Analytical and teaching laboratories separate mixtures on a liquid chromatograph, then need each separated portion caught in its own vessel, often overnight with nobody present. We sell chromatography accessories to them from a catalogue and want a benchtop fraction collector. It brings the customer's diverter valve and each vessel together in turn, and can also flush the line to waste. The user must be able to lift racks and bottles out from the front.

The collector stands uncooled on an indoor bench at 15 to 35 °C. Methanol, acetonitrile and buffer salts will drip on it. People will lean on it.

| Need | Target or limit |
|---|---|
| Volume | 300 a year |
| Manufacturing cost | €1,200 each; special tooling €20,000 in all |
| Size with fittings, without valve | 400 wide, 600 deep, 350 mm high |
| Mass | 14 kg, for one person to lift |
| Bottles | six of 250 mL, up to 67 mm diameter |
| Existing tube racks | 228 x 241 mm bed; eight lugs 15 x 28 mm, at ±16.5 and ±100 mm across, ±102.5 mm fore and aft; a key 16 mm wide reaching 3 mm in at the middle of the rear edge; outermost tube centres ±107.5 mm across |
| Vessel height | 150 mm above the rack bed |
| Valve with holder | 0.3 kg; foot 15 mm thick, held by two M4 hand screws 15 mm apart, fore and aft; drops fall 18 mm to the right of them |
| Move to a vessel 90 mm away | 0.5 s |
| Placing of the drop | ±1 mm |
| Hand leaning on the valve's support | 100 N downward at its far end |
| Spill | hold one full 250 mL bottle; drain to 5 mm bore tube |
| Supply | external 24 V DC, 80 W |
| Connections | USB type B, two nine-pin RS-232, switched 24 V for the valve |

# The design

**What moves, and what stands still**

The first choice is whether the vessels or the valve should travel. The bed is 228 mm wide and the outermost tubes are 215 mm apart, so a moving table would sweep 228 + 215 = 443 mm. That breaks the 400 mm width, and full bottles would slosh. The valve moves.

A bridge with a rail on each side of the rack would be stiff, but it needs one more guide and stands in the way of the user's hands. I choose a cantilever arm from a head at the rear. The head moves the arm left and right (X), and a carriage inside the arm runs fore and aft (Y). The front stays open. The price is a long lever: a hand at the tip pushes down 366 mm ahead of the X carriage.

The waste cup stands in the tray's rear left corner, outside the racks. From its centre to the outermost right-hand tube is 221 mm. With end plates 306 mm apart and a carriage 80 mm wide, X travels 226 mm. Y travels 306 mm.

**One shaft and one screw under a long lever**

Two linear rails would take the arm's tipping moment easily, but the cost target speaks against them. A toothed belt along X would be cheap, yet it can't resist tipping, so it would need that second rail. A lead screw can do two jobs. I put a 16 mm hardened shaft above the arm and a 16 mm screw 128 mm below the shaft, and let the two take the moment as a couple.

The hand's 100 N acts 384 mm ahead of the shaft, so the screw sees 100 × 384 / 128 = 300 N across it. At mid travel, between bearings 313 mm apart, that is 300 × 313 / 4 = 23.5 N m. Its five thread grooves leave a section modulus of about 245 mm³, which gives 96 MPa. A 12 mm screw of the same proportions would see 2.4 times that, close to the yield of soft stainless steel, so 16 mm stays.

Two ball bushings sit 37 mm apart between centres. If the tip is blocked sideways at the motor's peak of 75 N, each carries 75 × 381 / 37 = 770 N across and 75 × 85 / 37 = 170 N upright, together 790 N. The catalogue allows about 1,180 N static.

The screw's lead is 25 mm. At top speed the X motor keeps 0.18 N m, so the thrust is 2π × 0.18 × 0.7 × 0.95 / 0.025 = 30 N. The moving parts weigh about 1.8 kg with the valve, and 3 m/s² asks 5.4 N of that, plus friction and the spinning parts. At 370 mm/s, a 90 mm move takes 0.243 + 0.123 = 0.37 s.

A motor in line with the screw would add 48 mm and a coupling of about 25 mm to end plates that already span 326 mm. That makes 399 mm before the cover's walls. The motor therefore sits behind the screw and drives it through a 1:1 belt. A milled mount holds the motor off the right end plate and slides in a track while the belt is set.

**An arm that is also the Y axis**

The arm is stock 25 x 25 x 3 mm aluminium tube. I slit its top, then mill guideways under the slot's lips and in the floor. An acetal carriage slides there with 0.1 mm of play. A profile rail would cost more and would sit where solvent drips. The Y motor's own shaft runs on as an 8 mm screw with 20 mm lead, so there is no coupling. It gives 340 mm/s and 2π × 0.13 × 0.7 / 0.020 = 28.6 N. Its tip runs in a small ball bearing in the end cap.

The carriage's tongue stands 0.7 mm above the tube, so the valve holder is clamped to the carriage and doesn't rub on the arm. The two M4 thumbscrews go into blind brass inserts.

The arm's weakest place is a drain gutter just ahead of the cover, where both slot and floor are open. About 10,300 mm⁴ remains, with 13.9 mm to the lowest fibre: 100 × 336 × 13.9 / 10,300 = 45 MPa, against a yield of at least 170 MPa for 6063-T6. The root stays a closed tube and plugs 36 mm into the X carriage. Two M6 set screws lift a steel gib, which presses the arm against the socket's roof. The front one carries 100 × 402 / 28 = 1,440 N, or 12 MPa of shear over its 7.6 mm of engaged thread, plus what tightening adds; 6061-T6 yields in shear at about 160 MPa.

**Keeping liquid away from the drive**

A leak at the valve can run along the arm toward the electronics. The gutter crosses the arm's floor 12 mm ahead of the cover and drips into the tray's rear moat. A hole near the tip serves the front moat. A folded shield stands inside the cover, below the level of its slot.

The tray is HDPE, routed from slab, and the cup and barbs are polypropylene; both stand up to these solvents. A mould for so large a tray would take much of the tooling money. The tray lifts off two screw heads for cleaning.

**Frame and cover at 300 a year**

The base and the riser under the head are sand cast in A356. Patterns are affordable at this volume, and ribs, bosses and rim come in one piece; die casting tools would not pay back. The castings need draft and machined seats. The cover is thermoformed ABS, painted, for the same reason: one hollow tool in place of an injection mould. The end plates, X carriage and motor mount are milled from 6061-T6, and the chassis is folded from 2 mm sheet.

The riser is separate so that the arm can be levelled. Two M8 set screws in the base lift its front pillars. These stand 44 mm ahead of the rear ones, so 0.1 mm there moves the tip about 1 mm. One 4 mm key turns these screws and the head bolts from below, with the cover on.

**Wires, assembly and service**

The boards stand on the chassis's rear wall, beside the sockets. A cable chain takes the Y motor's lead, both sensor leads and an earth strap to the X carriage. The lamp sits in the right end plate and shines through a lens in the cover, so no wire ties the cover down.

Static from the valve and the arm runs to the chassis. The desk supply's earthed minus alone can't be trusted to drain it: with a floating supply that path is missing, and a spark at the valve could light solvent vapour. The chassis therefore has its own earth terminal, an M4 screw in a nut clinched into the rear wall. The holes for this nut and for the earth nut in the floor are kept free of paint. The arm's spigot, its socket and the thread for the strap's screw in the X carriage are kept free of anodising, which would insulate the arm. These bare places aren't in the model yet and must go on the drawings. A green-and-yellow lead of 2.5 mm², with a ring for the screw, comes in the box and joins the terminal to the laboratory's protective earth. The manual requires it before any solvent is connected.

I build the X drive complete with its arm, bring the X motor into the belt's loop, and screw the drive to the chassis. Head, riser and base are then bolted together. The cover slides on over the arm, and the tray and the thumbscrews come last.

**Check against the brief**

- Size: met. 360 wide, 529 deep from drain barb to cable screws, 309 mm high.
- Mass: to be weighed. I budget 11 kg; my estimate is nearer 12 kg.
- Reach: met at nominal sizes, but narrowly, so to be tested on the first machine. The drop point has 3.5 mm to spare sideways at the cup, 1.5 mm at the outermost right-hand tube and 1 mm rearward at the cup.
- Bottles and racks: met. Six 68 mm seats; the bed, lugs and key are as given.
- Vessel height: met by the arm, which clears the bed by 160.5 mm. The customer's valve and holder may hang no more than 10 mm below it; the buyer has yet to be asked whether they do.
- Valve: met. The screws are 15 mm apart and suit the 15 mm foot.
- Move time: 0.37 to 0.38 s by calculation; to be tested with the valve fitted.
- Placing: to be tested. Full steps are 0.125 and 0.1 mm, but the short bushing spacing magnifies play about ten times at the tip, and the tray can shift 0.5 mm on its screw heads.
- Hand load: to be tested. The arm, its clamp and the screw hold by calculation; the castings and the chassis are not worked out, and must be before release.
- Spill: met. The moat alone holds over 0.5 L before liquid reaches the screw holes under the waste cup's post, and drains through a barb for 5 mm tube.
- Supply: 24 V as given. A 2 A fuse suits a steady draw of up to 48 W, within the 80 W. That the motors, valve and boards stay below it isn't shown; their draw has to be added up.
- Connections: met. One USB type B, two nine-pin RS-232 and an M12 socket with switched 24 V.
- Heat: not shown. The temperature under the cover in a 35 °C room has to be calculated from the losses of motors and boards.
- Cost: not costed, neither the €1,200 nor the €20,000 of tooling; both need quotes. The single guide shaft, stock tube, sand castings and formed cover serve it.

I accept one weak spot: a new belt means taking off the right end plate. Three others stay open. Steps are counted without an encoder, so a blocked arm must be homed again. At night nobody sees it, so the controller has to check its count against the home sensors and stop the run on an error. Strong solvent can attack the ABS if its paint is damaged; the paint must be proved against acetonitrile, scratches included, or the cover formed from another plastic. 
With a floating supply, static drains only if the user has fitted the earth lead; the main board needs a circuit that tests this lead through a second wire to the laboratory's earth, and lets no run start without it.

design.py (build123d, millimetres) builds the pieces and their assembly, and ends with product, the parts list, where each made piece names the folder of its shop programs. Its other words: bodies: what moves as one, the first standing still; joins: how the copies of a body hold; joints: a tree, each at 0 in the pose drawn; stops: copies that meet at the end of a range; couples: gears, screws, belts and cables; cables: drawn only; order: each copy with the way it comes from, and how far; show: about six seconds of the product at work; slings: cloth or cord fast to two bodies; carries: the load of its use; yearly: how many are made in a year; spec: the ratings, loads, sizes and flows of such a product; drives: what moves each axis; tools: tool points with their payload; unit: two parts of one bought reducer or screw. Part 1 of 3:

FILE: design.py
"""Benchtop XY fraction collector for a liquid chromatograph."""
import functools
import math
from typing import NamedTuple

from build123d import *


# Feet, base and riser
FOOT_D, FOOT_H, FOOT_WEB, FOOT_PITCH = 28, 17, 8, (270, 380)
THIN, SHEET, BEND_R = 1, 2, 2  # the two aluminium sheets, and the thicker one's bend radius
BASE_W, BASE_D, BASE_H, BASE_R, BASE_EDGE = 360, 500, 30, 21, 4
CAST_WALL, CAST_DRAFT, POCKET_DRAFT, CAST_FILLET = 5, 1, 2, 3
BOSS_D, RIB_T, RIB_Y, PAD_H, SPOT_FACE = 14, 4, (-120, -25, 70), 10, 1.5
BOTTOM_INSET, BOTTOM_REAR, BOLT_ACCESS, KEY_ACCESS = 2, 115, 11, 6
BASE_Z = FOOT_H + THIN
DECK_Z = BASE_Z + BASE_H
LOCATOR_X, LOCATOR_Y = 166.5, -204
RISER_W, RISER_D, RISER_H, RISER_R, RISER_EDGE, RISER_Y = 350, 112, 52, 21, 2, 188
RISER_DECK, RISER_WINDOW, PILLAR_PITCH = 7, (180, 64), (316, 44)
DOWEL_AT, DOWEL_D, DOWEL_L = (115, 48), 4, 12  # from the riser's middle
LEVEL_OUT, LEVEL_D, LEVEL_L, BOLT_L, DOWEL_HOLE = 11, 8, 16, 80, DOWEL_D - 0.03
FLOOR_Z = DECK_Z + RISER_H

# Spill tray, from its own middle
TRAY_W, TRAY_D, TRAY_H, TRAY_R, TRAY_Y = 350, 368, 23, 20, -54
TRAY_FLOOR, RIM, RIM_EDGE, BASIN_EDGE, BASIN_R, PAD_R = 9, 8, 3, 1.5, 4, 10
GRIP_IN, GRIP_HALF, GRIP_RUN = 15, 51, 11
FRONT_PADS, REAR_PADS = ((-136, -140), (158, -140)), ((-154, 142), (130, 142))
DIMPLES, DIMPLE_D, DIMPLE_H, LOCATOR_HOLE = ((-164, 156), (141, 158)), 10, 1, 9.5
PLATFORM, PLATFORM_AT, PLATFORM_R, PLATFORM_Z, LUG_Z = (228, 270), (22, -9), 8, 14, 16
RACK_L, LUG, LUG_R, LUG_X, LUG_Y = 241, (15, 28), 3, (16.5, 100), 102.5  # for two tube racks, or the loose adapter that holds four well plates
RACK_KEY, RACK_KEY_Y, RACK_KEY_Z = (16, 14), 124.5, 17
SEAT_D, SEAT_H, SEAT_PITCH, SEAT_Y = 68, 1.5, (75, 83), -14  # for 250 mL bottles
DRAIN_X, DRAIN_Z, DRAIN_PAD, DRAIN_OUT = -107, 10.5, 28, 3
UNDERCUT_W, UNDERCUT_H = 274, 1.5
UNDERCUT_D, SUMP, SUMP_H, LOCATOR_LEAD = 30, (14, 10), 2.5, 2
PORT_D, PORT_BORE = 6.35, 3.2  # 1/4-28 UNF fluid ports
BARB_AF, DRAIN_AF, BARB_HEX, BARB_L, BARB_THREAD = 11, 14, 4, 17, 7

# Dispense station, on its plinth in the tray
STATION_AT, PLINTH, PLINTH_Z = (-120.5, 155.5), (30, 24), 20
POST_W, POST_T, POST_EDGE, ARCH_Z, ARCH_H, ARCH_R, ARCH_IN, CUP_X = 20, 15, 3, 58, 20, 24, 4, 29
CUP_D, CUP_H, CUP_WALL, STEM_L = 22, 16, 1.5, 25
STATION_SCREWS, CUP_SPIGOT, CUP_THREAD, CUP_DEPTH = 11, 8, 12, 13

# Cover
REAR_Y, COVER_Z = BASE_D / 2, FLOOR_Z + 1
COVER_W, COVER_D, COVER_H, COVER_R, COVER_EDGE = 352, 118, 208, 27, 20
COVER_WALL, COVER_DRAFT = 3.3, 1.5  # about the mean wall as formed
SLOT_W, SLOT_H, SLOT_R, SLOT_Z = 294, 30, 7, 236
LAMP_ANGLE, LAMP_Z, BEZEL_D = 16, 257.5, 8
BEZEL_RIM, BEZEL_BODY, BEZEL_L, LENS_D, LENS_L = 1, 6, 3.4, 3, 6
# The lamp sits in the right end plate and shines through a lens in the bezel, so that no wire goes to the cover
LAMP_BORE, LAMP_SINK, LAMP_LEGS, LAMP_SOCKET, HOLDER_RIM, HOLDER_L, HOLDER_FIT = 6, 2.5, 2.5, 6, (7.5, 1), 4, 0.09
BLOCK_L, BLOCK_H, BLOCK_X, BLOCK_SCREW_X, BLOCK_Z = 16, 20, 163.5, 168, (125, 270)
REBATE_WALL, GLUE_LINE = 2.7, 0.05  # the rim is formed thicker than the rest, and routed inside to this wall

# The arm's place
ARM_X, ARM_Z = 108, 235

# The frame and the X drive under the cover
AXIS_Y, SHAFT_Z, SCREW_Z = 165, 278, 150
PLATE_X, PLATE_T, PLATE_FRONT, PLATE_TOP = 153, 10, 143, 291
PLATE_WINDOW, PLATE_WINDOW_AT = (46, 84), (208, 226)
WALL_Y = REAR_Y - 3
WALL_W, WALL_R, WALL_TOP, LIP_H, EAVE_W, EAVE_D = 344, 23, 304, 20, 296, 16
LIP_GAP, WALL_SCREW_Z = 1.5, (185, 280)  # the end plates stand on the floor and against the wall, and clear the lip
SHIELD_Z, SHIELD_FLANGE, SHIELD_SCREW_Z = (121, 200), 5, (128, 176)
SHAFT_D, SHAFT_SEAT, BUSH_D, BUSH_L = 16, 2.5, 28, 37  # LM16UU ball bushings
X_SCREW_D, X_LEAD, THREAD_PITCH, X_THREAD = 16, 25, 5, (-150, 135)
X_BEARING, Y_BEARING, WAVE_GAP = (8, 22, 7), (4, 9, 4), 0.6  # 608 and 684
X_SEAT, Y_SEAT, JOURNAL_FIT = X_BEARING[1] + 0.01, Y_BEARING[1] + 0.04, 0.008  # outer rings slide; the X screw's inner rings are pressed on, m5
Y_JOURNAL = Y_BEARING[0] - 0.01  # g6: the tip bearing slips on and off by hand, and its wave washer keeps it on the shoulder
X_NUT_D, X_NUT_L, X_FLANGE_D, X_FLANGE_T = 23.97, 28, 28, 4
COLLAR, COLLAR_T, COLLAR_PITCH = 30, 8, 24
MOTOR, MOTOR_PITCH, MOTOR_PILOT, MOTOR_SHAFT, FLAT = 42, 31, 22, 5, 0.5  # NEMA 17
X_MOTOR_L, Y_MOTOR_L, X_SPINDLE = 48, 34, 20
MOUNT_L, MOUNT_GAP, MOUNT_ROOM, MOUNT_WEB, MOUNT_SINK, TENSION, SLOT_HEAD, SLOT_SINK = 23, 25, 32, 3, 1, 3, 6.5, 6
TEETH, BELT_PITCH, BELT_L, BELT_W, SPROCKET_BORE, SPROCKET_HUB, SPROCKET_L = 30, 2, 170, 6, 10, 7, 16  # GT2
SPROCKET_D = round(TEETH * BELT_PITCH / math.pi - 0.5, 1)
BELT_SPAN = (BELT_L - TEETH * BELT_PITCH) / 2
MOTOR_Y, MOTOR_X, SPROCKET_X = AXIS_Y + BELT_SPAN, PLATE_X + MOUNT_SINK - MOUNT_L, PLATE_X - SPROCKET_L - 1

# X carriage, from where the arm's axis leaves the middle of its front face
CARRIAGE_W, CARRIAGE_T, CARRIAGE_LOW, MOTOR_BOSS, BOSS_T, BOSS_R = 80, 36, -28, 44, 43, 4
LEG_X, LEG_W, LEG_T, LEG_R = -17, 22, 30, 5.5  # between the nut's collar at the left stop and the arm's set screws
CARRIAGE_RIGHT, CARRIAGE_LEFT, LEG_LEFT = CARRIAGE_W / 2, -CARRIAGE_W / 2, LEG_X - LEG_W / 2
CARRIAGE_Y = AXIS_Y - LEG_T / 2
SHAFT_Y = CARRIAGE_Y + CARRIAGE_T / 2
SPIGOT, SOCKET_L, SOCKET_PLAY, SOCKET_LOW, SOCKET_R, RELIEF_X = 24.6, 36, 0.05, -19.7, 5.1, 11.8
GIB, LOCK_D, LOCK_L, LOCK_X, LOCK_Y = (22, 35, 5), 6, 10, 2.5, (8, 27)  # two set screws lift the gib, which presses the arm against the socket's roof
BUSH_STOP, KEEPER_OFF, KEEPER_SEAT, MOTOR_GRIP = 3, 12.1, 8.5, 4
SENSOR_T, SENSOR_REACH, Y_SENSOR, X_SENSOR_Z = 6, 18.4, (-3.35, -23), -54
BRACKET_Z, BRACKET_PITCH, BRACKET_SINK, EARTH_AT = -35, 12, 4, (-35, -10)

# Arm and Y carriage
ARM, ARM_WALL, ARM_EDGE, ARM_TIP, CAP_T = 25, 3, 1.5, -229, 2
ARM_SLOT, ARM_SLOT_SPAN, GROOVE_W, GROOVE_H, GROOVE_R, GROOVE_SPAN = 10.5, (10.5, 353), 8.5, 1.2, 3.2, (10, 357)
ARM_L, ARM_BORE, SPIGOT_L = CARRIAGE_Y + SOCKET_L - ARM_TIP, ARM - 2 * ARM_WALL, SOCKET_L + 0.5
SPIGOT_RUN_OUT = 5  # radius of the cutter that mills both sides of the spigot in one set-up
GUTTER, GUTTER_Y, WEEP_D, WEEP_Y = (18, 6), 117, 5, -208  # drains in the arm's floor, over the tray's rear and front moat
WAY_W, WAY_TOP, WAY_LOW, WAY_PLAY = 18, 9.9, -10.5, 0.1  # the milled ways under the slot's lips and in the floor
PLUG_D, PLUG_L, PLUG_R, CAP_SCREW_Y, CAP_RECESS, ARM_WINDOW, ARM_WINDOW_R = 15, 13, 3.2, 5, 0.5, (10, 9), 1.6
Y_SCREW_D, Y_LEAD, Y_THREAD = 8, 20, (-215, 136)
SLIDER_Y, SLIDER_L, SLIDER, GUIDE_L, KEEL_R = -215, 38, 17.6, 28, 1.5
TONGUE_W, TONGUE_Z, THUMB_Y = ARM_SLOT - WAY_PLAY, ARM / 2 + 0.7, (5, 20)  # the tongue stands proud, so that the valve holder clears the arm
THUMB_L, THUMB_Z, KNOB_D, KNOB_H = 20, 262.5, 9.5, 5  # for a holder whose foot is 15 thick
INSERT_D, INSERT_L, INSERT_THREAD, INSERT_HOLE = 5.6, 7, 6.3, 7.3  # blind brass inserts: without a holder, the thumbscrews bottom on metal
Y_NUT_D, Y_NUT_L, Y_FLANGE, Y_FLANGE_T, Y_NUT_SCREW = 12, 12, 17, 3, 6.2
FLAG_T, FLAG_H, Y_FLAG_L, X_FLAG_L, X_FLAG_FOOT, X_FLAG_HOLES = 0.5, 4.2, 18, LEG_LEFT - CARRIAGE_LEFT - 0.5, (12, 18), ((7.5, -4), (7.5, -14))
Y_HOME, STOP_X = 305, 6.5
DROP_X = 18  # the valve holder hangs the drop former so far to the right of the arm's axis
NUT_END = SLIDER_Y + SLIDER_L + Y_FLANGE_T

# Cable chain, boards and rear panel
CHAIN_W, CHAIN_H, CHAIN_PITCH, CHAIN_LINKS, CHAIN_R, CHAIN_Y = 16, 10, 17, 15, 38, 192
CHAIN_FIXED, CHAIN_MOVING, CHAIN_END, CHAIN_HOLES = 28, 6, 22, (8.5, 17)
CHAIN_LOW = FLOOR_Z + SHEET + CHAIN_H / 2
CHAIN_HIGH = CHAIN_LOW + 2 * CHAIN_R
CHAIN_TURN = (ARM_X + CHAIN_MOVING + CHAIN_FIXED + math.pi * CHAIN_R - CHAIN_LINKS * CHAIN_PITCH) / 2
BOARD, BOARD_AT, BOARD_HOLES, BOARD_T, BOARD_R, BOARD_POST = (130, 66), (-75, 155), (120, 56), 1.6, 2, 8
BOARD_MIDDLE = (-1, -19)  # a fifth post, behind the row of plugs
PLUGS = {"supply": (58, 17), "x motor": (58, 2), "y motor": (58, -14), "y home": (45, -27), "x home": (32, -27), "valve": (20, -27), "usb": (6, -27), "serial": (-12, -27), "lamp": (-28, -27)}
PLUG_H, PLUG_PITCH, SUPPLY_PITCH = 10, 2.5, 3.96  # JST XH and VH
USB_BOARD, USB_AT, USB_HOLES, USB_POST, USB_PLUG, USB_SOCKET = (52, 26), (112, 206), 42, 16, (-8, 5), (8, 0)
SWITCH_AT, SERIAL_AT, INLET_AT, AUX_AT = (120, 278), ((120, 254), (120, 234)), (120, 116), (45, 280)
SERIAL_PITCH, SERIAL_SHELL, SERIAL_BODY, SERIAL_CUT = 25, (17.6, 8.4), (18.8, 9.6), (21.4, 11.6)  # DE-9, and the cut-out that lets its plug into the wall
CLAMP, CLAMP_AT, CLAMP_PITCH, CLAMP_SCREWS, CLAMP_GROOVE = (50, 20, 14), (0, 268), 38, 18, (6.5, 3)  # for cables of 4 to 6
GROMMET_AT, GROMMET_HOLE, LUG_AT, CLIP_AT, LAMP_CLIP_AT = (-50, 170), 16, (80, 187), ((70, 150), (70, 215)), (139, 275)
LUG_T, EARTH_WIRE = 0.8, 1.6
TERMINAL_AT, TERMINAL_HOLE = (-45, 280), 5.4  # M4, for the lead to the laboratory's protective earth

# Holes: pitch and tap drill by thread, clearance by screw
TAPS = {2: (0.4, 1.6), 3: (0.5, 2.5), 4: (0.7, 3.3), 5: (0.8, 4.2), 6: (1, 5), PORT_D: (0.907, 5.5), 8: (1.25, 6.8)}
CLEAR = {2: 2.2, 3: 3.4, 4: 4.5, 5: 5.5}
WIDE = {3: 4, 4: 4.8, 5: 6}  # where a bend or the formed cover lies between two holes
CLINCH_HOLE, SINK = 4.2, 2.28
POINT = math.tan(math.radians(31))

LOW = (Align.CENTER, Align.CENTER, Align.MIN)
HIGH = (Align.CENTER, Align.CENTER, Align.MAX)
UP, DOWN, LEFT, RIGHT, FRONT, BACK = (0, 0, 1), (0, 0, -1), (-1, 0, 0), (1, 0, 0), (0, -1, 0), (0, 1, 0)


class Drilling(NamedTuple):
    """A hole in the face at that point, which looks that way. d and depth are the drill's."""

    at: tuple
    way: tuple
    d: float
    depth: float
    thread: float = 0
    thread_depth: float = 0
    sink: float = 0
    reamed: bool = False


def tapped(at, way, thread, depth):
    pitch, core = TAPS[thread]
    return Drilling(at, way, core, depth + 3 * pitch, thread, depth)


def countersunk(at, way, screw, depth):
    return Drilling(at, way, CLEAR[screw], depth, sink=round(SINK * screw, 1))


def facing(point, way=UP, x=None):
    """A plane at that point whose z points that way."""
    return Plane(origin=point, z_dir=way, x_dir=x or (RIGHT if not way[0] else UP if way[1] else BACK))


def put(point, way=UP, x=None):
    return facing(point, way, x).location


def grid(pitch, about=(0, 0)):
    return [(about[0] + i * pitch[0] / 2, about[1] + j * pitch[1] / 2) for j in (-1, 1) for i in (-1, 1)]


def pair(x, y):
    return [(-x, y), (x, y)]


def lathe(outline):
    """The solid that an outline of (radius, z) sweeps about z."""
    return Solid.revolve(Face(Wire.make_polygon([(r, 0, z) for r, z in outline])), 360, Axis.Z)


def drill(holes):
    """Cuts the holes from the part that is being built."""
    tools = []
    for h in holes:
        r = h.d / 2
        mouth = [(h.thread / 2, 0), (h.thread / 2, -h.thread_depth), (r, -h.thread_depth)] if h.thread else [(h.sink / 2, 0), (r, r - h.sink / 2)] if h.sink else [(r, 0)]
        tools.append(lathe([(0, 0), *mouth, (r, -h.depth), (0, -h.depth - r * POINT)]).moved(put(h.at, h.way)))
    for tool in tools:
        add(tool, mode=Mode.SUBTRACT)


def seat(at, way, d, depth, lead_in=0.0):
    """Cuts a flat-bottomed bore, with a chamfer at its mouth."""
    mouth = [(d / 2 + lead_in, 0), (d / 2, -lead_in)] if lead_in else [(d / 2, 0)]
    add(lathe([(0, 0), *mouth, (d / 2, -depth), (0, -depth)]).moved(put(at, way)), mode=Mode.SUBTRACT)


def near(vertices, points):
    return [v for v in vertices if any(math.dist((v.X, v.Y), p) < 0.01 for p in points)]


def angle_section(a, b, t, r):
    """A bent angle: its outer corner at the origin, legs a along x and b along y."""
    with BuildSketch() as angle:
        Polygon((0, 0), (a, 0), (a, t), (t, t), (t, b), (0, b), align=None)
        fillet(near(angle.vertices(), [(0, 0)]), r + t)
        fillet(near(angle.vertices(), [(t, t)]), r)
    return angle.sketch


# ---------------------------------------------------------------- base and riser

FEET, PILLARS = grid(FOOT_PITCH), grid(PILLAR_PITCH)
LOCATORS = pair(LOCATOR_X, LOCATOR_Y)
BOTTOM_SCREWS = LOCATORS + pair(LOCATOR_X, BOTTOM_REAR)
HEAD_BOLTS = [(x, RISER_Y + y) for x, y in PILLARS]
LEVELLERS = pair(HEAD_BOLTS[1][0] + LEVEL_OUT, HEAD_BOLTS[1][1])  # they lift the riser's front pillars, and take the same key from below as the bolts beside them
PAD_Z = BASE_H - CAST_WALL - PAD_H
BOLT_Z = PAD_Z + SPOT_FACE
BASE_HOLES = [
    *[tapped((x, y, 0), DOWN, 5, 9) for x, y in FEET],
    *[tapped((x, y, 0), DOWN, 4, 8.5) for x, y in BOTTOM_SCREWS],
    *[Drilling((x, y, BOLT_Z), DOWN, CLEAR[5], BASE_H - BOLT_Z + 1) for x, y in HEAD_BOLTS],
    *[tapped((x, y, BASE_H), UP, LEVEL_D, BASE_H - PAD_Z + 2.5) for x, y in LEVELLERS],
    *[tapped((x, y, BASE_H), UP, 5, 9.5) for x, y in LOCATORS],
]
BASE_DOWELS = [(x, RISER_Y + y) for x, y in pair(*DOWEL_AT)]
RISER_HOLES = [
    *[Drilling((x, y, RISER_H), UP, CLEAR[5], RISER_H + 1) for x, y in PILLARS],
    *[Drilling((x, y, 0), DOWN, DOWEL_D + 0.1, DOWEL_L - CAST_WALL + 1) for x, y in pair(*DOWEL_AT)],
]


def cast_block(w, d, r, h, edge):
    """The outside of a cast deck."""
    with BuildPart() as block:
        with BuildSketch():
            RectangleRounded(w, d, r)
        extrude(amount=h, taper=CAST_DRAFT)
        fillet(block.edges().group_by(Axis.Z)[-1], edge)
    return block.part


def cast_hollow(w, d, r, depth, side_bosses, rear_bosses=(), ribs=()):
    """The room under a cast deck: inside the rim, less ribs and the bosses that lean on the rim."""
    with BuildSketch() as cells:
        RectangleRounded(w - 2 * CAST_WALL, d - 2 * CAST_WALL, r - CAST_WALL)
        smooth = [(v.X, v.Y) for v in cells.vertices()]
        for x, y in side_bosses:
            with Locations((x + math.copysign(BOSS_D, x), y)):
                Rectangle(3 * BOSS_D, BOSS_D, mode=Mode.SUBTRACT)
        for x, y in rear_bosses:
            with Locations((x, y + BOSS_D)):
                Rectangle(BOSS_D, 3 * BOSS_D, mode=Mode.SUBTRACT)
        for y in ribs:
            with Locations((0, y)):
                Rectangle(w, RIB_T, mode=Mode.SUBTRACT)
        fillet([v for v in cells.vertices() if not near([v], smooth)], CAST_FILLET + 2)
    with BuildPart() as hollow:
        for cell in cells.faces():
            room = Solid.extrude(cell, (0, 0, depth))
            room = room.draft(room.faces().filter_by(lambda f: abs(f.normal_at().Z) < 0.1), Plane.XY, POCKET_DRAFT)
            add(room.fillet(CAST_FILLET, room.edges().group_by(Axis.Z)[-1]))
    return hollow.part


def cast_boss(d, height):
    """A drafted boss that hangs from a deck at z = 0, with its fillet."""
    root = d / 2 + height * math.tan(math.radians(POCKET_DRAFT))
    with BuildPart() as boss:
        with BuildSketch(Plane.XZ) as half:
            Polygon((0, -height), (d / 2, -height), (root, 0), (root + CAST_FILLET, 0), (root + CAST_FILLET, 1), (0, 1), align=None)
            fillet(near(half.vertices(), [(root, 0)]), min(CAST_FILLET, height) - 0.2)
        revolve(axis=Axis.Z)
    return boss.part


@functools.cache
def base_casting():
    depth = BASE_H - CAST_WALL
    foot_boss = cast_boss(BOSS_D, depth)
    with BuildPart() as base:
        add(cast_block(BASE_W, BASE_D, BASE_R, BASE_H, BASE_EDGE))
        # The bosses of the head bolts stop short of the sole, as pads
        add(cast_hollow(BASE_W, BASE_D, BASE_R, depth, BOTTOM_SCREWS + HEAD_BOLTS, ribs=RIB_Y), mode=Mode.SUBTRACT)
        add(cast_hollow(BASE_W, BASE_D, BASE_R, PAD_Z, BOTTOM_SCREWS, ribs=RIB_Y), mode=Mode.SUBTRACT)
        with Locations(*[(x, y, depth) for x, y in FEET]):
            add(foot_boss)
    return base.part


def make_base():
    with BuildPart() as base:
        add(base_casting())
        for x, y in HEAD_BOLTS:
            seat((x, y, PAD_Z), DOWN, BOLT_ACCESS, SPOT_FACE)
        drill(BASE_HOLES)
        for x, y in BASE_DOWELS:
            seat((x, y, BASE_H), UP, DOWEL_HOLE, CAST_WALL, 0.3)
    return base.part


@functools.cache
def riser_casting():
    with BuildPart() as riser:
        add(cast_block(RISER_W, RISER_D, RISER_R, RISER_H, RISER_EDGE))
        add(cast_hollow(RISER_W, RISER_D, RISER_R, RISER_H - RISER_DECK, PILLARS, pair(*DOWEL_AT)), mode=Mode.SUBTRACT)
        with BuildSketch(Plane.XY.offset(RISER_H - RISER_DECK)):
            RectangleRounded(*RISER_WINDOW, 10)
        extrude(amount=RISER_DECK, taper=POCKET_DRAFT, mode=Mode.SUBTRACT)
    return riser.part


def make_riser():
    with BuildPart() as riser:
        add(riser_casting())
        drill(RISER_HOLES)
    return riser.part


def bottom_outline():
    with BuildSketch() as plate:
        RectangleRounded(BASE_W - 2 * BOTTOM_INSET, BASE_D - 2 * BOTTOM_INSET, BASE_R - BOTTOM_INSET)
        for spots, d in ((FEET, CLEAR[5]), (BOTTOM_SCREWS, CLEAR[4]), (HEAD_BOLTS, BOLT_ACCESS), (LEVELLERS, KEY_ACCESS)):
            with Locations(*spots):
                Circle(d / 2, mode=Mode.SUBTRACT)
    return plate.sketch


def make_bottom_plate():
    with BuildPart() as plate:
        extrude(bottom_outline(), amount=THIN)
    return plate.part


# ---------------------------------------------------------------- spill tray and dispense station

SEATS = [(PLATFORM_AT[0] + i * SEAT_PITCH[0], SEAT_Y + j * SEAT_PITCH[1] / 2) for j in (-1, 1) for i in (-1, 0, 1)]
LUGS = [spot for x in LUG_X for spot in grid((2 * x, 2 * LUG_Y), PLATFORM_AT)]
RACK_KEY_AT = (PLATFORM_AT[0], PLATFORM_AT[1] + RACK_KEY_Y)
STATION_HOLES = [(STATION_AT[0] + x, STATION_AT[1]) for x in (-STATION_SCREWS / 2, STATION_SCREWS / 2)]
DRAIN_Y, SUMP_AT = -TRAY_D / 2 - DRAIN_OUT, (DRAIN_X, RIM + SUMP[1] / 2 - TRAY_D / 2)
TRAY_HOLES = [
    *[countersunk((x, y, 0), DOWN, 4, PLINTH_Z + 1) for x, y in STATION_HOLES],
    Drilling((DRAIN_X, DRAIN_Y, DRAIN_Z), FRONT, TAPS[PORT_D][1], DRAIN_OUT + RIM + 4, PORT_D, DRAIN_OUT + RIM + 2),
]
ARCH_HOLES = [
    *[tapped((x, 0, 0), DOWN, 4, 11.5) for x in (-STATION_SCREWS / 2, STATION_SCREWS / 2)],
    Drilling((CUP_X, 0, ARCH_Z + ARCH_H), UP, CUP_SPIGOT + 0.1, ARCH_H + 1),
]


def tray_outline():
    with BuildSketch() as tray:
        RectangleRounded(TRAY_W, TRAY_D, TRAY_R)
        pad = [(DRAIN_X + s * (DRAIN_PAD / 2 + out), y) for s, out, y in ((-1, 4, -TRAY_D / 2), (-1, 0, DRAIN_Y), (1, 0, DRAIN_Y), (1, 4, -TRAY_D / 2))]
        Polygon(*pad, align=None)
        fillet(near(tray.vertices(), pad), 6)
    return tray.sketch


def basin_outline():
    """Inside the rim: a pad in each corner, and a grip on each side."""
    x, y = TRAY_W / 2 - RIM, TRAY_D / 2 - RIM
    (x1, y1), (x2, y2) = FRONT_PADS
    (x4, y4), (x3, y3) = REAR_PADS
    grip = [(x, -GRIP_HALF - GRIP_RUN), (x - GRIP_IN, -GRIP_HALF), (x - GRIP_IN, GRIP_HALF), (x, GRIP_HALF + GRIP_RUN)]
    grips = grip + [(-u, -v) for u, v in grip]
    corners = [(x1, -y), (x2, -y), (x2, y2), (x, y2), *grips[:4], (x, y3), (x3, y3), (x3, y), (x4, y), (x4, y4), (-x, y4), *grips[4:], (-x, y1), (x1, y1)]
    wide = [(x1, y1), (x3, y3), *grips]
    with BuildSketch() as basin:
        Polygon(*corners, align=None)
        fillet(near(basin.vertices(), wide), PAD_R)
        fillet(near(basin.vertices(), [c for c in corners if c not in wide]), BASIN_R)
    return basin.sketch


def make_tray():
    with BuildPart() as tray:
        extrude(tray_outline(), amount=TRAY_H, dir=UP)
        fillet(tray.edges().group_by(Axis.Z)[-1], RIM_EDGE)
        extrude(basin_outline().moved(Pos(Z=TRAY_H)), amount=TRAY_H - TRAY_FLOOR, dir=DOWN, mode=Mode.SUBTRACT)
        fillet(tray.faces().sort_by(Axis.Z)[-1].inner_wires()[0].edges(), BASIN_EDGE)
        for at, size, r, top in ((PLATFORM_AT, PLATFORM, PLATFORM_R, LUG_Z), (STATION_AT, PLINTH, BASIN_R, PLINTH_Z)):
            with BuildSketch(Plane.XY.offset(TRAY_FLOOR)):
                with Locations(at):
                    RectangleRounded(*size, r)
            extrude(amount=top - TRAY_FLOOR)
            fillet(tray.edges(Select.LAST).group_by(Axis.Z)[-1], BASIN_EDGE)
        # The racks' bed between two bars, with its lugs
        with BuildSketch(Plane.XY.offset(PLATFORM_Z)):
            with Locations(PLATFORM_AT):
                Rectangle(PLATFORM[0] + 2, RACK_L)
            with Locations(*LUGS):
                RectangleRounded(*LUG, LUG_R, mode=Mode.SUBTRACT)
        extrude(amount=LUG_Z - PLATFORM_Z, mode=Mode.SUBTRACT)
        with BuildSketch(Plane.XY.offset(PLATFORM_Z)):
            with Locations(RACK_KEY_AT):
                RectangleRounded(*RACK_KEY, LUG_R)
        extrude(amount=RACK_KEY_Z - PLATFORM_Z)
        with BuildSketch(Plane.XY.offset(TRAY_FLOOR)):
            with Locations(SUMP_AT):
                RectangleRounded(*SUMP, BASIN_R)
        extrude(amount=-SUMP_H, mode=Mode.SUBTRACT)
        with BuildSketch():
            with Locations((0, -TRAY_D / 2)):
                RectangleRounded(UNDERCUT_W, 2 * UNDERCUT_D, PAD_R)
        extrude(amount=UNDERCUT_H, mode=Mode.SUBTRACT)
        for x, y in SEATS:
            seat((x, y, PLATFORM_Z), UP, SEAT_D, SEAT_H)
        for x, y in DIMPLES:
            seat((x, y, TRAY_H), UP, DIMPLE_D, DIMPLE_H)
        for x, y in LOCATORS:
            seat((x, y - TRAY_Y, TRAY_H), UP, LOCATOR_HOLE, TRAY_H / 2, 0.5)
            seat((x, y - TRAY_Y, 0), DOWN, LOCATOR_HOLE, TRAY_H / 2, LOCATOR_LEAD)
        drill(TRAY_HOLES)
    return tray.part


def arch_outline():
    top, end = ARCH_Z + ARCH_H, CUP_X + POST_T / 2 + 2
    with BuildSketch() as arch:
        Polygon((-POST_W / 2, 0), (POST_W / 2, 0), (POST_W / 2, ARCH_Z), (end, ARCH_Z), (end, top), (-POST_W / 2, top), align=None)
        fillet(near(arch.vertices(), [(-POST_W / 2, top)]), ARCH_R)
        fillet(near(arch.vertices(), [(POST_W / 2, ARCH_Z)]), ARCH_IN)
    return arch.sketch


def make_station_arch():
    with BuildPart() as arch:
        extrude(Plane.XZ * arch_outline(), amount=POST_T / 2, both=True)
        fillet([e for e in arch.edges() if abs(e.center().Y) > 1 and e.center().Z > 1 and e.center().X < CUP_X], POST_EDGE)
        with BuildSketch(Plane.XY.offset(ARCH_Z)):
            with Locations((CUP_X, 0)):
                Rectangle(POST_T, 2 * POST_T, align=(Align.MIN, Align.CENTER))
                Circle(POST_T / 2, mode=Mode.SUBTRACT)
        extrude(amount=ARCH_H, mode=Mode.SUBTRACT)
        drill(ARCH_HOLES)
    return arch.part


CUP_END = -ARCH_H - CUP_THREAD
CUP_OUTSIDE = [(CUP_SPIGOT / 2 - 0.8, CUP_END), (CUP_SPIGOT / 2, CUP_END + 0.8), (CUP_SPIGOT / 2, 0), (CUP_D / 2 - 2, 0), (CUP_D / 2, 2), (CUP_D / 2, CUP_H)]
CUP_INSIDE = [(CUP_D / 2 - CUP_WALL, CUP_H), (CUP_D / 2 - CUP_WALL, CUP_H - CUP_DEPTH + (CUP_D / 2 - CUP_WALL - PORT_BORE / 2) * POINT), (PORT_BORE / 2, CUP_H - CUP_DEPTH), (PORT_BORE / 2, CUP_END)]
STEM_OUTSIDE = [(POST_T / 2 - 1, -STEM_L), (POST_T / 2, 1 - STEM_L), (POST_T / 2, 0)]
STEM_HOLES = [
    tapped((0, 0, 0), UP, CUP_SPIGOT, CUP_THREAD + 2)._replace(depth=CUP_THREAD + 4),
    Drilling((0, 0, -STEM_L), DOWN, TAPS[PORT_D][1], STEM_L / 2 + 1, PORT_D, BARB_THREAD + 1.5),
]


def revolved(outline):
    """A turned piece from its outline of (radius, z)."""
    with BuildPart() as piece:
        with BuildSketch(Plane.XZ):
            Polygon(*outline, align=None)
        revolve(axis=Axis.Z)
    return piece.part


def make_station_cup():
    return revolved(CUP_OUTSIDE + CUP_INSIDE)


def make_station_stem():
    with BuildPart() as stem:
        add(revolved([(0, -STEM_L), *STEM_OUTSIDE, (0, 0)]))
        drill(STEM_HOLES)
    return stem.part


# ---------------------------------------------------------------- cover, from the middle of its lower rear edge

SKIRT = COVER_H + 10  # formed below the lower edge and parted off: so wide a tub thins less in its corners, and is large enough for two covers
COVER_SLOPE = math.tan(math.radians(COVER_DRAFT))
LAMP_WAY = (math.sin(math.radians(LAMP_ANGLE)), -math.cos(math.radians(LAMP_ANGLE)), 0)  # the lamp sits on the cover's round edge
LAMP_AT = (COVER_W / 2 - (COVER_D - COVER_EDGE) * COVER_SLOPE - COVER_EDGE * (1 - LAMP_WAY[0]), COVER_EDGE * (1 + LAMP_WAY[1]) - COVER_D, LAMP_Z - COVER_Z)
LAMP_HOLE = Drilling(LAMP_AT, LAMP_WAY, BEZEL_BODY + 0.1, COVER_WALL + 2)


def cover_body(inset=0.0):
    """The formed tub before it is trimmed; with inset, the room inside it."""
    with BuildPart() as tub:
        with BuildSketch(Plane.XZ):
            with Locations((0, (COVER_H - SKIRT) / 2)):
                RectangleRounded(COVER_W - 2 * inset, COVER_H + SKIRT - 2 * inset, COVER_R - inset)
        extrude(amount=COVER_D - inset, taper=COVER_DRAFT)
        fillet(tub.edges().group_by(Axis.Y)[0], COVER_EDGE - inset)
    return tub.part


REBATE_X, REBATE_L = COVER_W / 2 - REBATE_WALL, REAR_Y - WALL_Y + BLOCK_L + 0.5


def rebate_outline():
    """The routed inside of the rim, which takes the chassis's rear wall and eave and seats the cover blocks."""
    with BuildSketch() as rebate:
        with Locations((0, (COVER_H - SKIRT) / 2)):
            RectangleRounded(2 * REBATE_X, COVER_H + SKIRT - 2 * REBATE_WALL, COVER_R - REBATE_WALL)
    return Plane.XZ * rebate.sketch


def make_cover():
    with BuildPart() as cover:
        add(cover_body())
        add(cover_body(COVER_WALL), mode=Mode.SUBTRACT)
        split(bisect_by=Plane.XY, keep=Keep.TOP)
        with BuildSketch(Plane.XZ.offset(COVER_D)):
            with Locations((0, SLOT_Z - COVER_Z)):
                RectangleRounded(SLOT_W, SLOT_H, SLOT_R)
        extrude(amount=-2 * COVER_WALL, mode=Mode.SUBTRACT)
        extrude(rebate_outline(), amount=REBATE_L, dir=FRONT, mode=Mode.SUBTRACT)
        drill([LAMP_HOLE])
    return cover.part


BLOCK_HOLE = Drilling((0, 0, 0), BACK, 4, 9)  # for a heat-set insert


def make_cover_block():
    """Cemented into the cover's rebate; the origin is its screw hole."""
    with BuildPart() as block:
        with BuildSketch():
            with Locations((BLOCK_X - BLOCK_SCREW_X, 0)):
                Rectangle(REBATE_X - GLUE_LINE - BLOCK_X, BLOCK_L, align=(Align.MIN, Align.MAX))
        extrude(amount=BLOCK_H / 2, both=True)
        drill([BLOCK_HOLE])
    return block.part


BEZEL_OUTSIDE = [(BEZEL_BODY / 2 - 0.3, -BEZEL_L), (BEZEL_BODY / 2, 0.3 - BEZEL_L), (BEZEL_BODY / 2, 0), (BEZEL_D / 2, 0), (BEZEL_D / 2, BEZEL_RIM - 0.4), (BEZEL_D / 2 - 0.4, BEZEL_RIM)]
BEZEL_BORE, BEZEL_MOUTH = 3.1, 5.5


def make_lamp_bezel():
    return revolved(BEZEL_OUTSIDE + [(BEZEL_MOUTH / 2, BEZEL_RIM), (BEZEL_BORE / 2, BEZEL_RIM - (BEZEL_MOUTH - BEZEL_BORE) / 2), (BEZEL_BORE / 2, -BEZEL_L)])


# ---------------------------------------------------------------- chassis, end plates and shield

EDGE_X = PLATE_X + PLATE_T / 2
OUTER_X = PLATE_X + PLATE_T
LIP_Y, BACK_Y = PLATE_FRONT - SHEET, WALL_Y + SHEET
WALL_SCREWS = [spot for z in WALL_SCREW_Z for spot in pair(EDGE_X, z)]
BLOCK_SCREWS = [spot for z in BLOCK_Z for spot in pair(BLOCK_SCREW_X, z)]
BOARD_SCREWS = grid(BOARD_HOLES) + [BOARD_MIDDLE]
BOARD_POSTS = [(BOARD_AT[0] + x, BOARD_AT[1] + y) for x, y in BOARD_SCREWS]
USB_POSTS = [(USB_AT[0] + x, USB_AT[1]) for x in (-USB_HOLES / 2, USB_HOLES / 2)]
SERIAL_POSTS = [(x + side * SERIAL_PITCH / 2, z) for x, z in SERIAL_AT for side in (-1, 1)]
CLAMP_POSTS = [(CLAMP_AT[0] + x, CLAMP_AT[1]) for x in (-CLAMP_PITCH / 2, CLAMP_PITCH / 2)]
CHAIN_POSTS = [(CHAIN_FIXED + x, CHAIN_Y) for x in CHAIN_HOLES]


def serial_outline(size):
    """The D of a DE-9 shell."""
    with BuildSketch() as shell:
        Trapezoid(*size, 80, rotation=180)
        fillet(shell.vertices(), 2)
    return shell.sketch


def wall_openings():
    """In the rear wall, in the product's x and z."""
    shell = serial_outline(SERIAL_CUT)
    with BuildSketch() as holes:
        for spots, d in ((WALL_SCREWS, WIDE[4]), (CLAMP_POSTS, CLEAR[4]), (BLOCK_SCREWS, WIDE[3]), (BOARD_POSTS + USB_POSTS, CLINCH_HOLE), ([INLET_AT], 8.2), ([AUX_AT], 12.2), ([TERMINAL_AT], TERMINAL_HOLE)):
            with Locations(*spots):
                Circle(d / 2)
        with Locations(SWITCH_AT):
            Rectangle(19.2, 12.9)
        with Locations((USB_AT[0] + USB_SOCKET[0], USB_AT[1] + USB_SOCKET[1])):
            RectangleRounded(14.5, 14.5, 1)  # USB type B
        with Locations(*SERIAL_AT):
            add(shell)
            SlotCenterToCenter(SERIAL_PITCH, 3.2)
    return holes.sketch


def floor_openings():
    """In the floor, in the product's x and y."""
    with BuildSketch() as holes:
        for spots, d in ((HEAD_BOLTS, WIDE[5]), (CHAIN_POSTS + [LUG_AT], CLINCH_HOLE), ([GROMMET_AT], GROMMET_HOLE)):
            with Locations(*spots):
                Circle(d / 2)
    return holes.sketch


def wall_outline():
    """The flat of the rear wall, which closes the cover, in the product's x and z."""
    bend = SHEET + BEND_R
    with BuildSketch() as wall:
        with Locations((0, (FLOOR_Z + bend + 2 + WALL_TOP) / 2)):
            Rectangle(WALL_W, WALL_TOP - FLOOR_Z - bend - 2)
        fillet(wall.vertices().group_by(Axis.Y)[-1], WALL_R)
        fillet(wall.vertices().group_by(Axis.Y)[0], 2)
        with Locations((0, WALL_TOP)):
            Rectangle(WALL_W, 2 * (bend + 2), mode=Mode.SUBTRACT)
    return wall.sketch


def make_chassis():
    """Lip, floor, rear wall and eave in one sheet; the origin lies under the floor, in the wall's inner face."""
    depth, height, bend = BACK_Y - LIP_Y, WALL_TOP - FLOOR_Z, SHEET + BEND_R
    wall, floor = facing((0, 0, -FLOOR_Z), FRONT), facing((0, -WALL_Y, 0))
    with BuildPart() as chassis:
        with BuildSketch(Plane.YZ):
            with Locations((SHEET - depth / 2, height / 2)):
                RectangleRounded(depth, height, bend)
                RectangleRounded(depth - 2 * SHEET, height - 2 * SHEET, BEND_R, mode=Mode.SUBTRACT)
            with Locations((SHEET - EAVE_D, LIP_H)):
                Rectangle(depth, height, align=(Align.MAX, Align.MIN), mode=Mode.SUBTRACT)
        extrude(amount=OUTER_X, both=True)
        with Locations(*[(x, 0, height) for x in (-EAVE_W / 2 - PLATE_T, EAVE_W / 2 + PLATE_T)]):
            Box(2 * PLATE_T, 2 * EAVE_D, 2 * (bend + 2), mode=Mode.SUBTRACT)
        extrude(wall * wall_outline(), amount=SHEET, dir=BACK)
        extrude(wall * wall_openings(), amount=SHEET, dir=BACK, mode=Mode.SUBTRACT)
        extrude(floor * floor_openings(), amount=SHEET, dir=UP, mode=Mode.SUBTRACT)
    return chassis.part


def on_plate(y, z, depth=0.0):
    """A place on an end plate, whose origin is the lead screw's axis in its inner face."""
    return (y - AXIS_Y, z - SCREW_Z, depth)


MOTOR_SCREWS = grid((MOTOR_PITCH, MOTOR_PITCH), (MOTOR_Y, SCREW_Z))
X_FLAG_AT = (AXIS_Y - FLAG_T / 2, ARM_Z + X_SENSOR_Z + SENSOR_REACH + 0.5)
X_FLAG_SCREWS = [(X_FLAG_AT[0] + y, X_FLAG_AT[1] + z) for y, z in X_FLAG_HOLES]


def plate_holes(side):
    """side: 1 for the right plate, -1 for the left."""
    middle, outward = side * PLATE_T / 2, (0, 0, side)
    holes = [
        *[tapped(on_plate(PLATE_FRONT, z, middle), LEFT, 3, 8) for z in SHIELD_SCREW_Z],
        *[tapped(on_plate(WALL_Y, z, middle), RIGHT, 4, 9.5) for z in WALL_SCREW_Z],
        *[tapped(on_plate(y, FLOOR_Z + SHEET, middle), FRONT, 5, 14.5) for x, y in HEAD_BOLTS if x > 0],
        countersunk(on_plate(SHAFT_Y, SHAFT_Z, side * PLATE_T), outward, 5, PLATE_T),
    ]
    lamp = Drilling(on_plate(PLATE_FRONT, LAMP_Z, middle), LEFT, LAMP_BORE, PLATE_WINDOW_AT[0] - PLATE_WINDOW[0] / 2 - PLATE_FRONT + 1, sink=LAMP_BORE + 0.6, reamed=True)
    return holes + ([lamp] if side > 0 else [tapped(on_plate(y, z), UP, 3, 6.5) for y, z in X_FLAG_SCREWS])


def bearing_depth(side):
    return X_BEARING[2] + WAVE_GAP * (side < 0)


def plate_outline():
    low, foot = FLOOR_Z + SHEET, PLATE_FRONT + LIP_GAP
    relief = [(PLATE_FRONT, SHIELD_Z[0] + 2 * LIP_GAP), (foot, SHIELD_Z[0])]
    corners = [on_plate(*c)[:2] for c in [(foot, low), (WALL_Y, low), (WALL_Y, PLATE_TOP), (PLATE_FRONT, PLATE_TOP), *relief]]
    with BuildSketch() as plate:
        Polygon(*corners, align=None)
        chamfer(near(plate.vertices(), corners[:2]), BEND_R + 0.5)
        fillet(near(plate.vertices(), corners[3:4]), 10)
        fillet(near(plate.vertices(), [corners[2], *corners[4:]]), 4.5)
        with Locations(on_plate(*PLATE_WINDOW_AT)):
            RectangleRounded(*PLATE_WINDOW, 8, mode=Mode.SUBTRACT)
    return plate.sketch


def mount_track():
    """The motor mount rests and slides in it while the belt is set."""
    with BuildSketch() as track:
        with Locations(on_plate(MOTOR_Y - MOTOR / 2 - TENSION, SCREW_Z)):
            RectangleRounded(2 * MOTOR, MOTOR + 0.2, 4.2, align=(Align.MIN, Align.CENTER))
    return track.sketch


def end_plate(side):
    inward = (0, 0, -side)
    with BuildPart() as plate:
        extrude(plate_outline(), amount=PLATE_T, dir=(0, 0, side))
        seat((0, 0, 0), inward, X_SEAT, bearing_depth(side), 0.4)
        seat((0, 0, 0), inward, X_BEARING[1] - 5, PLATE_T)
        seat(on_plate(SHAFT_Y, SHAFT_Z), inward, SHAFT_D + 0.02, SHAFT_SEAT, 0.4)
        drill(plate_holes(side))
        if side > 0:
            extrude(mount_track(), amount=MOUNT_SINK, dir=UP, mode=Mode.SUBTRACT)
            # Slots for the motor's screws, which set the belt
            for width, depth in ((CLEAR[3], PLATE_T), (SLOT_HEAD, SLOT_SINK)):
                with BuildSketch(Plane.XY.offset(PLATE_T)):
                    with Locations(*[on_plate(y, z) for y, z in MOTOR_SCREWS]):
                        SlotCenterToCenter(TENSION, width)
                extrude(amount=-depth, mode=Mode.SUBTRACT)
    return plate.part


def make_left_end_plate():
    return end_plate(-1)


def make_right_end_plate():
    return end_plate(1)


SHIELD_H = SHIELD_Z[1] - SHIELD_Z[0]
SHIELD_SCREWS = [spot for z in SHIELD_SCREW_Z for spot in pair(EDGE_X, z)]
SHIELD_FOLD, SHIELD_STEP = PLATE_X - 1, 4


def make_splash_shield():
    """Its flange points forward, away from the carriage; the origin is the middle of its upper rear edge."""
    with BuildPart() as shield:
        extrude(Plane(origin=(0, 0, 0), x_dir=FRONT, z_dir=RIGHT) * angle_section(SHIELD_FLANGE, SHIELD_H, THIN, THIN), amount=SHIELD_FOLD, both=True)
        with Locations((0, -THIN / 2, -SHIELD_H)):
            Box(2 * OUTER_X, THIN, SHIELD_H - SHIELD_STEP, align=LOW)
        for x, z in SHIELD_SCREWS:
            seat((x, 0, z - SHIELD_Z[1]), BACK, CLEAR[3], THIN)
    return shield.part


# ---------------------------------------------------------------- X drive

SHAFT_HALF = PLATE_X + SHAFT_SEAT
SHAFT_HOLES = [tapped((0, 0, side * SHAFT_HALF), (0, 0, side), 5, 10) for side in (1, -1)]


def make_guide_shaft():
    with BuildPart() as shaft:
        Cylinder(SHAFT_D / 2, 2 * SHAFT_HALF)
        chamfer(shaft.edges().filter_by(GeomType.CIRCLE), 0.5)
        drill(SHAFT_HOLES)
    return shaft.part


MOUNT_HOLES = [Drilling((x, y, MOUNT_L), UP, CLEAR[3], MOUNT_L + 1) for x, y in grid((MOTOR_PITCH, MOTOR_PITCH))]


PILOT_BORE = MOTOR_PILOT + 0.05


def mount_gap():
    """Room round the sprocket for the slack belt, and its way out between two screws."""
    with BuildSketch() as gap:
        Circle(MOUNT_ROOM / 2)
        Rectangle(MOTOR, MOUNT_GAP, align=(Align.MAX, Align.CENTER))
        fillet([v for v in gap.vertices() if -MOTOR / 2 < v.X < 0], 3)
    return gap.sketch


def make_motor_mount():
    """A fork between motor and end plate, open toward the belt; its web sits on the motor's pilot."""
    with BuildPart() as mount:
        with BuildSketch():
            RectangleRounded(MOTOR, MOTOR, 3)
        extrude(amount=MOUNT_L)
        extrude(mount_gap().moved(Pos(Z=MOUNT_WEB)), amount=MOUNT_L, dir=UP, mode=Mode.SUBTRACT)
        seat((0, 0, 0), DOWN, PILOT_BORE, MOUNT_WEB, 0.4)
        drill(MOUNT_HOLES)
    return mount.part


BUSH_Y, BUSH_Z, NUT_Y, NUT_Z = CARRIAGE_T / 2, SHAFT_Z - ARM_Z, LEG_T / 2, SCREW_Z - ARM_Z
CARRIAGE_TOP, LEG_END = BUSH_Z + CARRIAGE_T / 2, NUT_Z - LEG_T / 2
KEEPERS = [(BUSH_Y + s * KEEPER_OFF, BUSH_Z + s * KEEPER_OFF) for s in (-1, 1)]
KEEPER_X = CARRIAGE_RIGHT - BUSH_STOP - 2 * BUSH_L
COLLAR_SCREWS = grid((COLLAR_PITCH, COLLAR_PITCH), (NUT_Y, NUT_Z))
Y_MOTOR_SCREWS = pair(MOTOR_PITCH / 2, MOTOR_PITCH / 2)
BRACKET_SCREWS = [(LEG_X + x, z) for x, z in pair(BRACKET_PITCH / 2, BRACKET_Z)]
BUSH_BORE, NUT_BORE, SHAFT_CLEAR, HEAD_SEAT = BUSH_D + 0.02, X_NUT_D + 0.03, SHAFT_D + 2, 6
LOCK_HOLES = [tapped((LOCK_X, y, CARRIAGE_LOW), DOWN, LOCK_D, SOCKET_LOW - CARRIAGE_LOW + 2) for y in LOCK_Y]
CARRIAGE_HOLES = [
    *[Drilling((x, BOSS_T, z), BACK, CLEAR[3], MOTOR_GRIP + 1) for x, z in Y_MOTOR_SCREWS],
    *[Drilling((x, 0, z), FRONT, CLEAR[3], LEG_T + 1) for x, z in BRACKET_SCREWS],
    *[tapped((x, 0, z), FRONT, 3, depth) for (x, z), depth in ((Y_SENSOR, 7.5), (EARTH_AT, 7))],
    *[tapped((KEEPER_X, y, z), LEFT, 4, 9.5) for y, z in KEEPERS],
    *[tapped((LEG_LEFT, y, z), LEFT, 3, 9) for y, z in COLLAR_SCREWS],
    tapped((LEG_LEFT, NUT_Y, X_SENSOR_Z), LEFT, 3, 7.5),
]


def socket_outline():
    """The arm's socket, with room for the gib below. Its reliefs go sideways, so that the roof bears over the tube's walls."""
    roof = SPIGOT / 2
    with BuildSketch() as socket:
        with Locations((0, (roof + SOCKET_LOW) / 2)):
            Rectangle(SPIGOT + SOCKET_PLAY, roof - SOCKET_LOW)
        fillet(socket.vertices().group_by(Axis.Y)[0], SOCKET_R)
        with Locations((0, roof - SOCKET_R)):
            SlotCenterToCenter(2 * RELIEF_X, 2 * SOCKET_R)
    return socket.sketch

def make_x_carriage():
    inside = [(LEG_LEFT + LEG_W, CARRIAGE_LOW), (LEG_LEFT, CARRIAGE_LOW)]
    with BuildPart() as carriage:
        with BuildSketch(Plane.XZ) as front:
            Polygon((LEG_LEFT, LEG_END), (LEG_LEFT + LEG_W, LEG_END), inside[0], (CARRIAGE_RIGHT, CARRIAGE_LOW), (CARRIAGE_RIGHT, CARRIAGE_TOP),
                    (CARRIAGE_LEFT, CARRIAGE_TOP), (CARRIAGE_LEFT, CARRIAGE_LOW), inside[1], align=None)
            fillet(near(front.vertices(), inside), LEG_R)
        extrude(amount=-CARRIAGE_T)
        with Locations((LEG_X, LEG_T, CARRIAGE_LOW)):
            Box(CARRIAGE_W, CARRIAGE_T, CARRIAGE_LOW - LEG_END, align=(Align.CENTER, Align.MIN, Align.MAX), mode=Mode.SUBTRACT)
        with BuildSketch(Plane.XZ.offset(-CARRIAGE_T)):
            RectangleRounded(MOTOR_BOSS, MOTOR_BOSS, BOSS_R)
        extrude(amount=CARRIAGE_T - BOSS_T)
        # The arm's socket and the motor's bore lie in line
        extrude(Plane.XZ * socket_outline(), amount=SOCKET_L, dir=BACK, mode=Mode.SUBTRACT)
        seat((0, BOSS_T, 0), BACK, PILOT_BORE, BOSS_T, 0.4)
        for x, z in Y_MOTOR_SCREWS:
            seat((x, 0, z), FRONT, HEAD_SEAT, BOSS_T - MOTOR_GRIP)
        for x, z in BRACKET_SCREWS:
            seat((x, 0, z), FRONT, HEAD_SEAT, BRACKET_SINK)
        # Bushings against a shoulder, and the nut's seat
        seat((CARRIAGE_LEFT, BUSH_Y, BUSH_Z), LEFT, BUSH_BORE, CARRIAGE_W - BUSH_STOP, 0.5)
        seat((CARRIAGE_LEFT, BUSH_Y, BUSH_Z), LEFT, SHAFT_CLEAR, CARRIAGE_W)
        for y, z in KEEPERS:
            seat((CARRIAGE_LEFT, y, z), LEFT, KEEPER_SEAT, KEEPER_X - CARRIAGE_LEFT)
        seat((LEG_LEFT, NUT_Y, NUT_Z), LEFT, NUT_BORE, LEG_W, 0.5)
        drill(CARRIAGE_HOLES + LOCK_HOLES)
    return carriage.part


def make_arm_gib():
    """Spreads the set screws' force to the tube's side walls."""
    with BuildPart() as gib:
        with BuildSketch():
            Rectangle(*GIB[:2])
        extrude(amount=-GIB[2])
    return gib.part


COLLAR_BORE = X_SCREW_D + 2
COLLAR_HOLES = [Drilling((x, y, 0), DOWN, CLEAR[3], COLLAR_T + 1) for x, y in grid((COLLAR_PITCH, COLLAR_PITCH))]


def flange_outline(grow=0.0):
    """The X nut's flange, with the two flats that key it."""
    with BuildSketch() as flange:
        Circle(X_FLANGE_D / 2 + grow)
        Rectangle(2 * X_FLANGE_D, X_NUT_D + 2 * grow, mode=Mode.INTERSECT)
        fillet(flange.vertices(), 3.2 + grow)
    return flange.sketch


def make_nut_collar():
    with BuildPart() as collar:
        with BuildSketch():
            RectangleRounded(COLLAR, COLLAR, 2)
            Circle(COLLAR_BORE / 2, mode=Mode.SUBTRACT)
        extrude(amount=COLLAR_T)
        extrude(flange_outline(0.1), amount=X_FLANGE_T, dir=UP, mode=Mode.SUBTRACT)
        drill(COLLAR_HOLES)
    return collar.part


SHELF_Z = CHAIN_HIGH + CHAIN_H / 2
SHELF_D, SHELF_H, SHELF_SPAN = CHAIN_Y + CHAIN_W / 2 - CARRIAGE_Y - LEG_T, ARM_Z + CARRIAGE_LOW - 1 - SHELF_Z, (LEG_LEFT, CHAIN_MOVING + CHAIN_END)
SHELF_HOLES = [(CHAIN_MOVING + x, CHAIN_Y - CARRIAGE_Y - LEG_T) for x in CHAIN_HOLES]
SHELF_NUTS = [(x, ARM_Z + z - SHELF_Z) for x, z in BRACKET_SCREWS]


def make_chain_bracket():
    with BuildPart() as bracket:
        extrude(Plane.YZ.offset(SHELF_SPAN[0]) * angle_section(SHELF_D, SHELF_H, SHEET, BEND_R), amount=SHELF_SPAN[1] - SHELF_SPAN[0], dir=RIGHT)
        for x, y in SHELF_HOLES:
            seat((x, y, 0), DOWN, CLINCH_HOLE, SHEET)
        for x, z in SHELF_NUTS:
            seat((x, 0, z), FRONT, CLINCH_HOLE, SHEET)
    return bracket.part


X_FLAG_RIB = 3


def make_x_flag():
    """Its foot lies on the left end plate; the origin is the top of its bend."""
    with BuildPart() as flag:
        extrude(angle_section(X_FLAG_L, X_FLAG_FOOT[0], FLAG_T, FLAG_T), amount=X_FLAG_FOOT[1], dir=DOWN)
        with Locations((X_FLAG_RIB, 0, -FLAG_H)):
            Box(X_FLAG_L, 2 * FLAG_T, X_FLAG_FOOT[1], align=(Align.MIN, Align.MIN, Align.MAX), mode=Mode.SUBTRACT)
        for y, z in X_FLAG_HOLES:
            seat((0, y, z), LEFT, CLEAR[3], FLAG_T)
    return flag.part


# ---------------------------------------------------------------- arm and Y drive

STOP_Y = NUT_END + Y_HOME + 1.5
ARM_WINDOW_AT = (Y_SENSOR[0], CARRIAGE_Y - SENSOR_T / 2 - ARM_TIP)
# A leak at the valve falls through the gutter, which crosses the whole floor ahead of the cover; the floor groove's end behind it is a dam
FLOOR_OPENINGS = [(ARM_WINDOW_AT, ARM_WINDOW), ((0, GUTTER_Y - ARM_TIP), GUTTER)]
ARM_HOLES = [
    countersunk((0, CAP_SCREW_Y, -ARM / 2), DOWN, 3, ARM_WALL + 0.5),
    tapped((STOP_X, STOP_Y - ARM_TIP, -ARM / 2), DOWN, 3, ARM_WALL + 1),
    Drilling((0, WEEP_Y - ARM_TIP, -ARM / 2), DOWN, WEEP_D, ARM_WALL + 0.5),
]
WAY_END = ARM_SLOT_SPAN[1] - ARM_SLOT / 2  # the middle of the slot's round end


def way_outline(width):
    """From beyond the arm's tip to the slot's end."""
    with BuildSketch() as way:
        with Locations((0, (WAY_END - ARM) / 2)):
            SlotCenterToCenter(WAY_END + ARM, width, rotation=90)
    return way.sketch


def make_arm():
    """Along y from its tip. The carriage touches milled faces only; the root stays a closed tube."""
    with BuildPart() as arm:
        with BuildSketch(Plane.XZ):
            RectangleRounded(ARM, ARM, ARM_EDGE)
            Rectangle(ARM_BORE, ARM_BORE, mode=Mode.SUBTRACT)
        extrude(amount=-ARM_L)
        # The spigot is milled to fit its socket
        with BuildSketch(Plane.XZ.offset(-ARM_L)):
            Rectangle(2 * ARM, 2 * ARM)
            Rectangle(2 * ARM, SPIGOT, mode=Mode.SUBTRACT)
        extrude(amount=SPIGOT_L, mode=Mode.SUBTRACT)
        with BuildSketch():
            with Locations(*pair(SPIGOT / 2 + SPIGOT_RUN_OUT, ARM_L)):
                SlotCenterToCenter(2 * SPIGOT_L, 2 * SPIGOT_RUN_OUT, rotation=90)
        extrude(amount=ARM, both=True, mode=Mode.SUBTRACT)
        # Slot and floor groove are one cut; it runs out at the tip to let the carriage in, and the end cap closes it
        extrude(way_outline(ARM_SLOT).moved(Pos(Z=WAY_LOW)), amount=ARM, dir=UP, mode=Mode.SUBTRACT)
        extrude(way_outline(WAY_W), amount=WAY_TOP, dir=UP, mode=Mode.SUBTRACT)
        for way in (LEFT, RIGHT):
            with BuildSketch(facing((way[0] * ARM / 2, sum(GROOVE_SPAN) / 2, 0), way)):
                RectangleRounded(GROOVE_SPAN[1] - GROOVE_SPAN[0], GROOVE_W, GROOVE_R)
            extrude(amount=-GROOVE_H, mode=Mode.SUBTRACT)
        with BuildSketch(Plane.XY.offset(-ARM / 2)):
            for at, size in FLOOR_OPENINGS:
                with Locations(at):
                    RectangleRounded(*size, ARM_WINDOW_R)
        extrude(amount=ARM_WALL, mode=Mode.SUBTRACT)
        drill(ARM_HOLES)
    return arm.part


CAP_SEAT = CAP_RECESS + Y_BEARING[2] + WAVE_GAP
CAP_HOLE = tapped((0, CAP_SCREW_Y, WAY_LOW), DOWN, 3, 9)
CAP_NOTCH = ARM_SLOT_SPAN[0] + ARM_SLOT / 2


def plug_outline():
    """A barrel for the bearing, on a blade that stands in the arm's groove and fills its slot."""
    with BuildSketch() as plug:
        Circle(PLUG_D / 2)
        with Locations((0, WAY_LOW)):
            Rectangle(ARM_SLOT - WAY_PLAY / 2, ARM / 2 - WAY_LOW, align=(Align.CENTER, Align.MIN))
        fillet([v for v in plug.vertices() if 1 < abs(v.Y) < PLUG_D / 2], PLUG_R)
    return plug.sketch


def make_end_cap():
    with BuildPart() as cap:
        with BuildSketch(Plane.XZ):
            RectangleRounded(ARM, ARM, ARM_EDGE)
        extrude(amount=CAP_T)
        fillet(cap.edges().group_by(Axis.Y)[0], 1)
        extrude(Plane.XZ * plug_outline(), amount=PLUG_L, dir=BACK)
        chamfer(cap.edges().group_by(Axis.Y)[-1], 0.3)
        # The slot's round front end
        seat((0, CAP_NOTCH, ARM / 2), UP, ARM_SLOT, ARM_WALL)
        seat((0, PLUG_L, 0), BACK, Y_SEAT, CAP_SEAT, 0.3)
        drill([CAP_HOLE])
    return cap.part


NUT_SCREWS = [(s * Y_NUT_SCREW, s * Y_NUT_SCREW) for s in (-1, 1)]
SHOULDER_Z, KEEL_Z = WAY_TOP - WAY_PLAY / 2, WAY_LOW + WAY_PLAY / 2
SLIDER_HOLES = [
    *[tapped((x, SLIDER_L, z), BACK, 2, 6) for x, z in NUT_SCREWS],
    Drilling((0, SLIDER_L, 0), BACK, Y_SCREW_D + 0.6, SLIDER_L + 1),
]
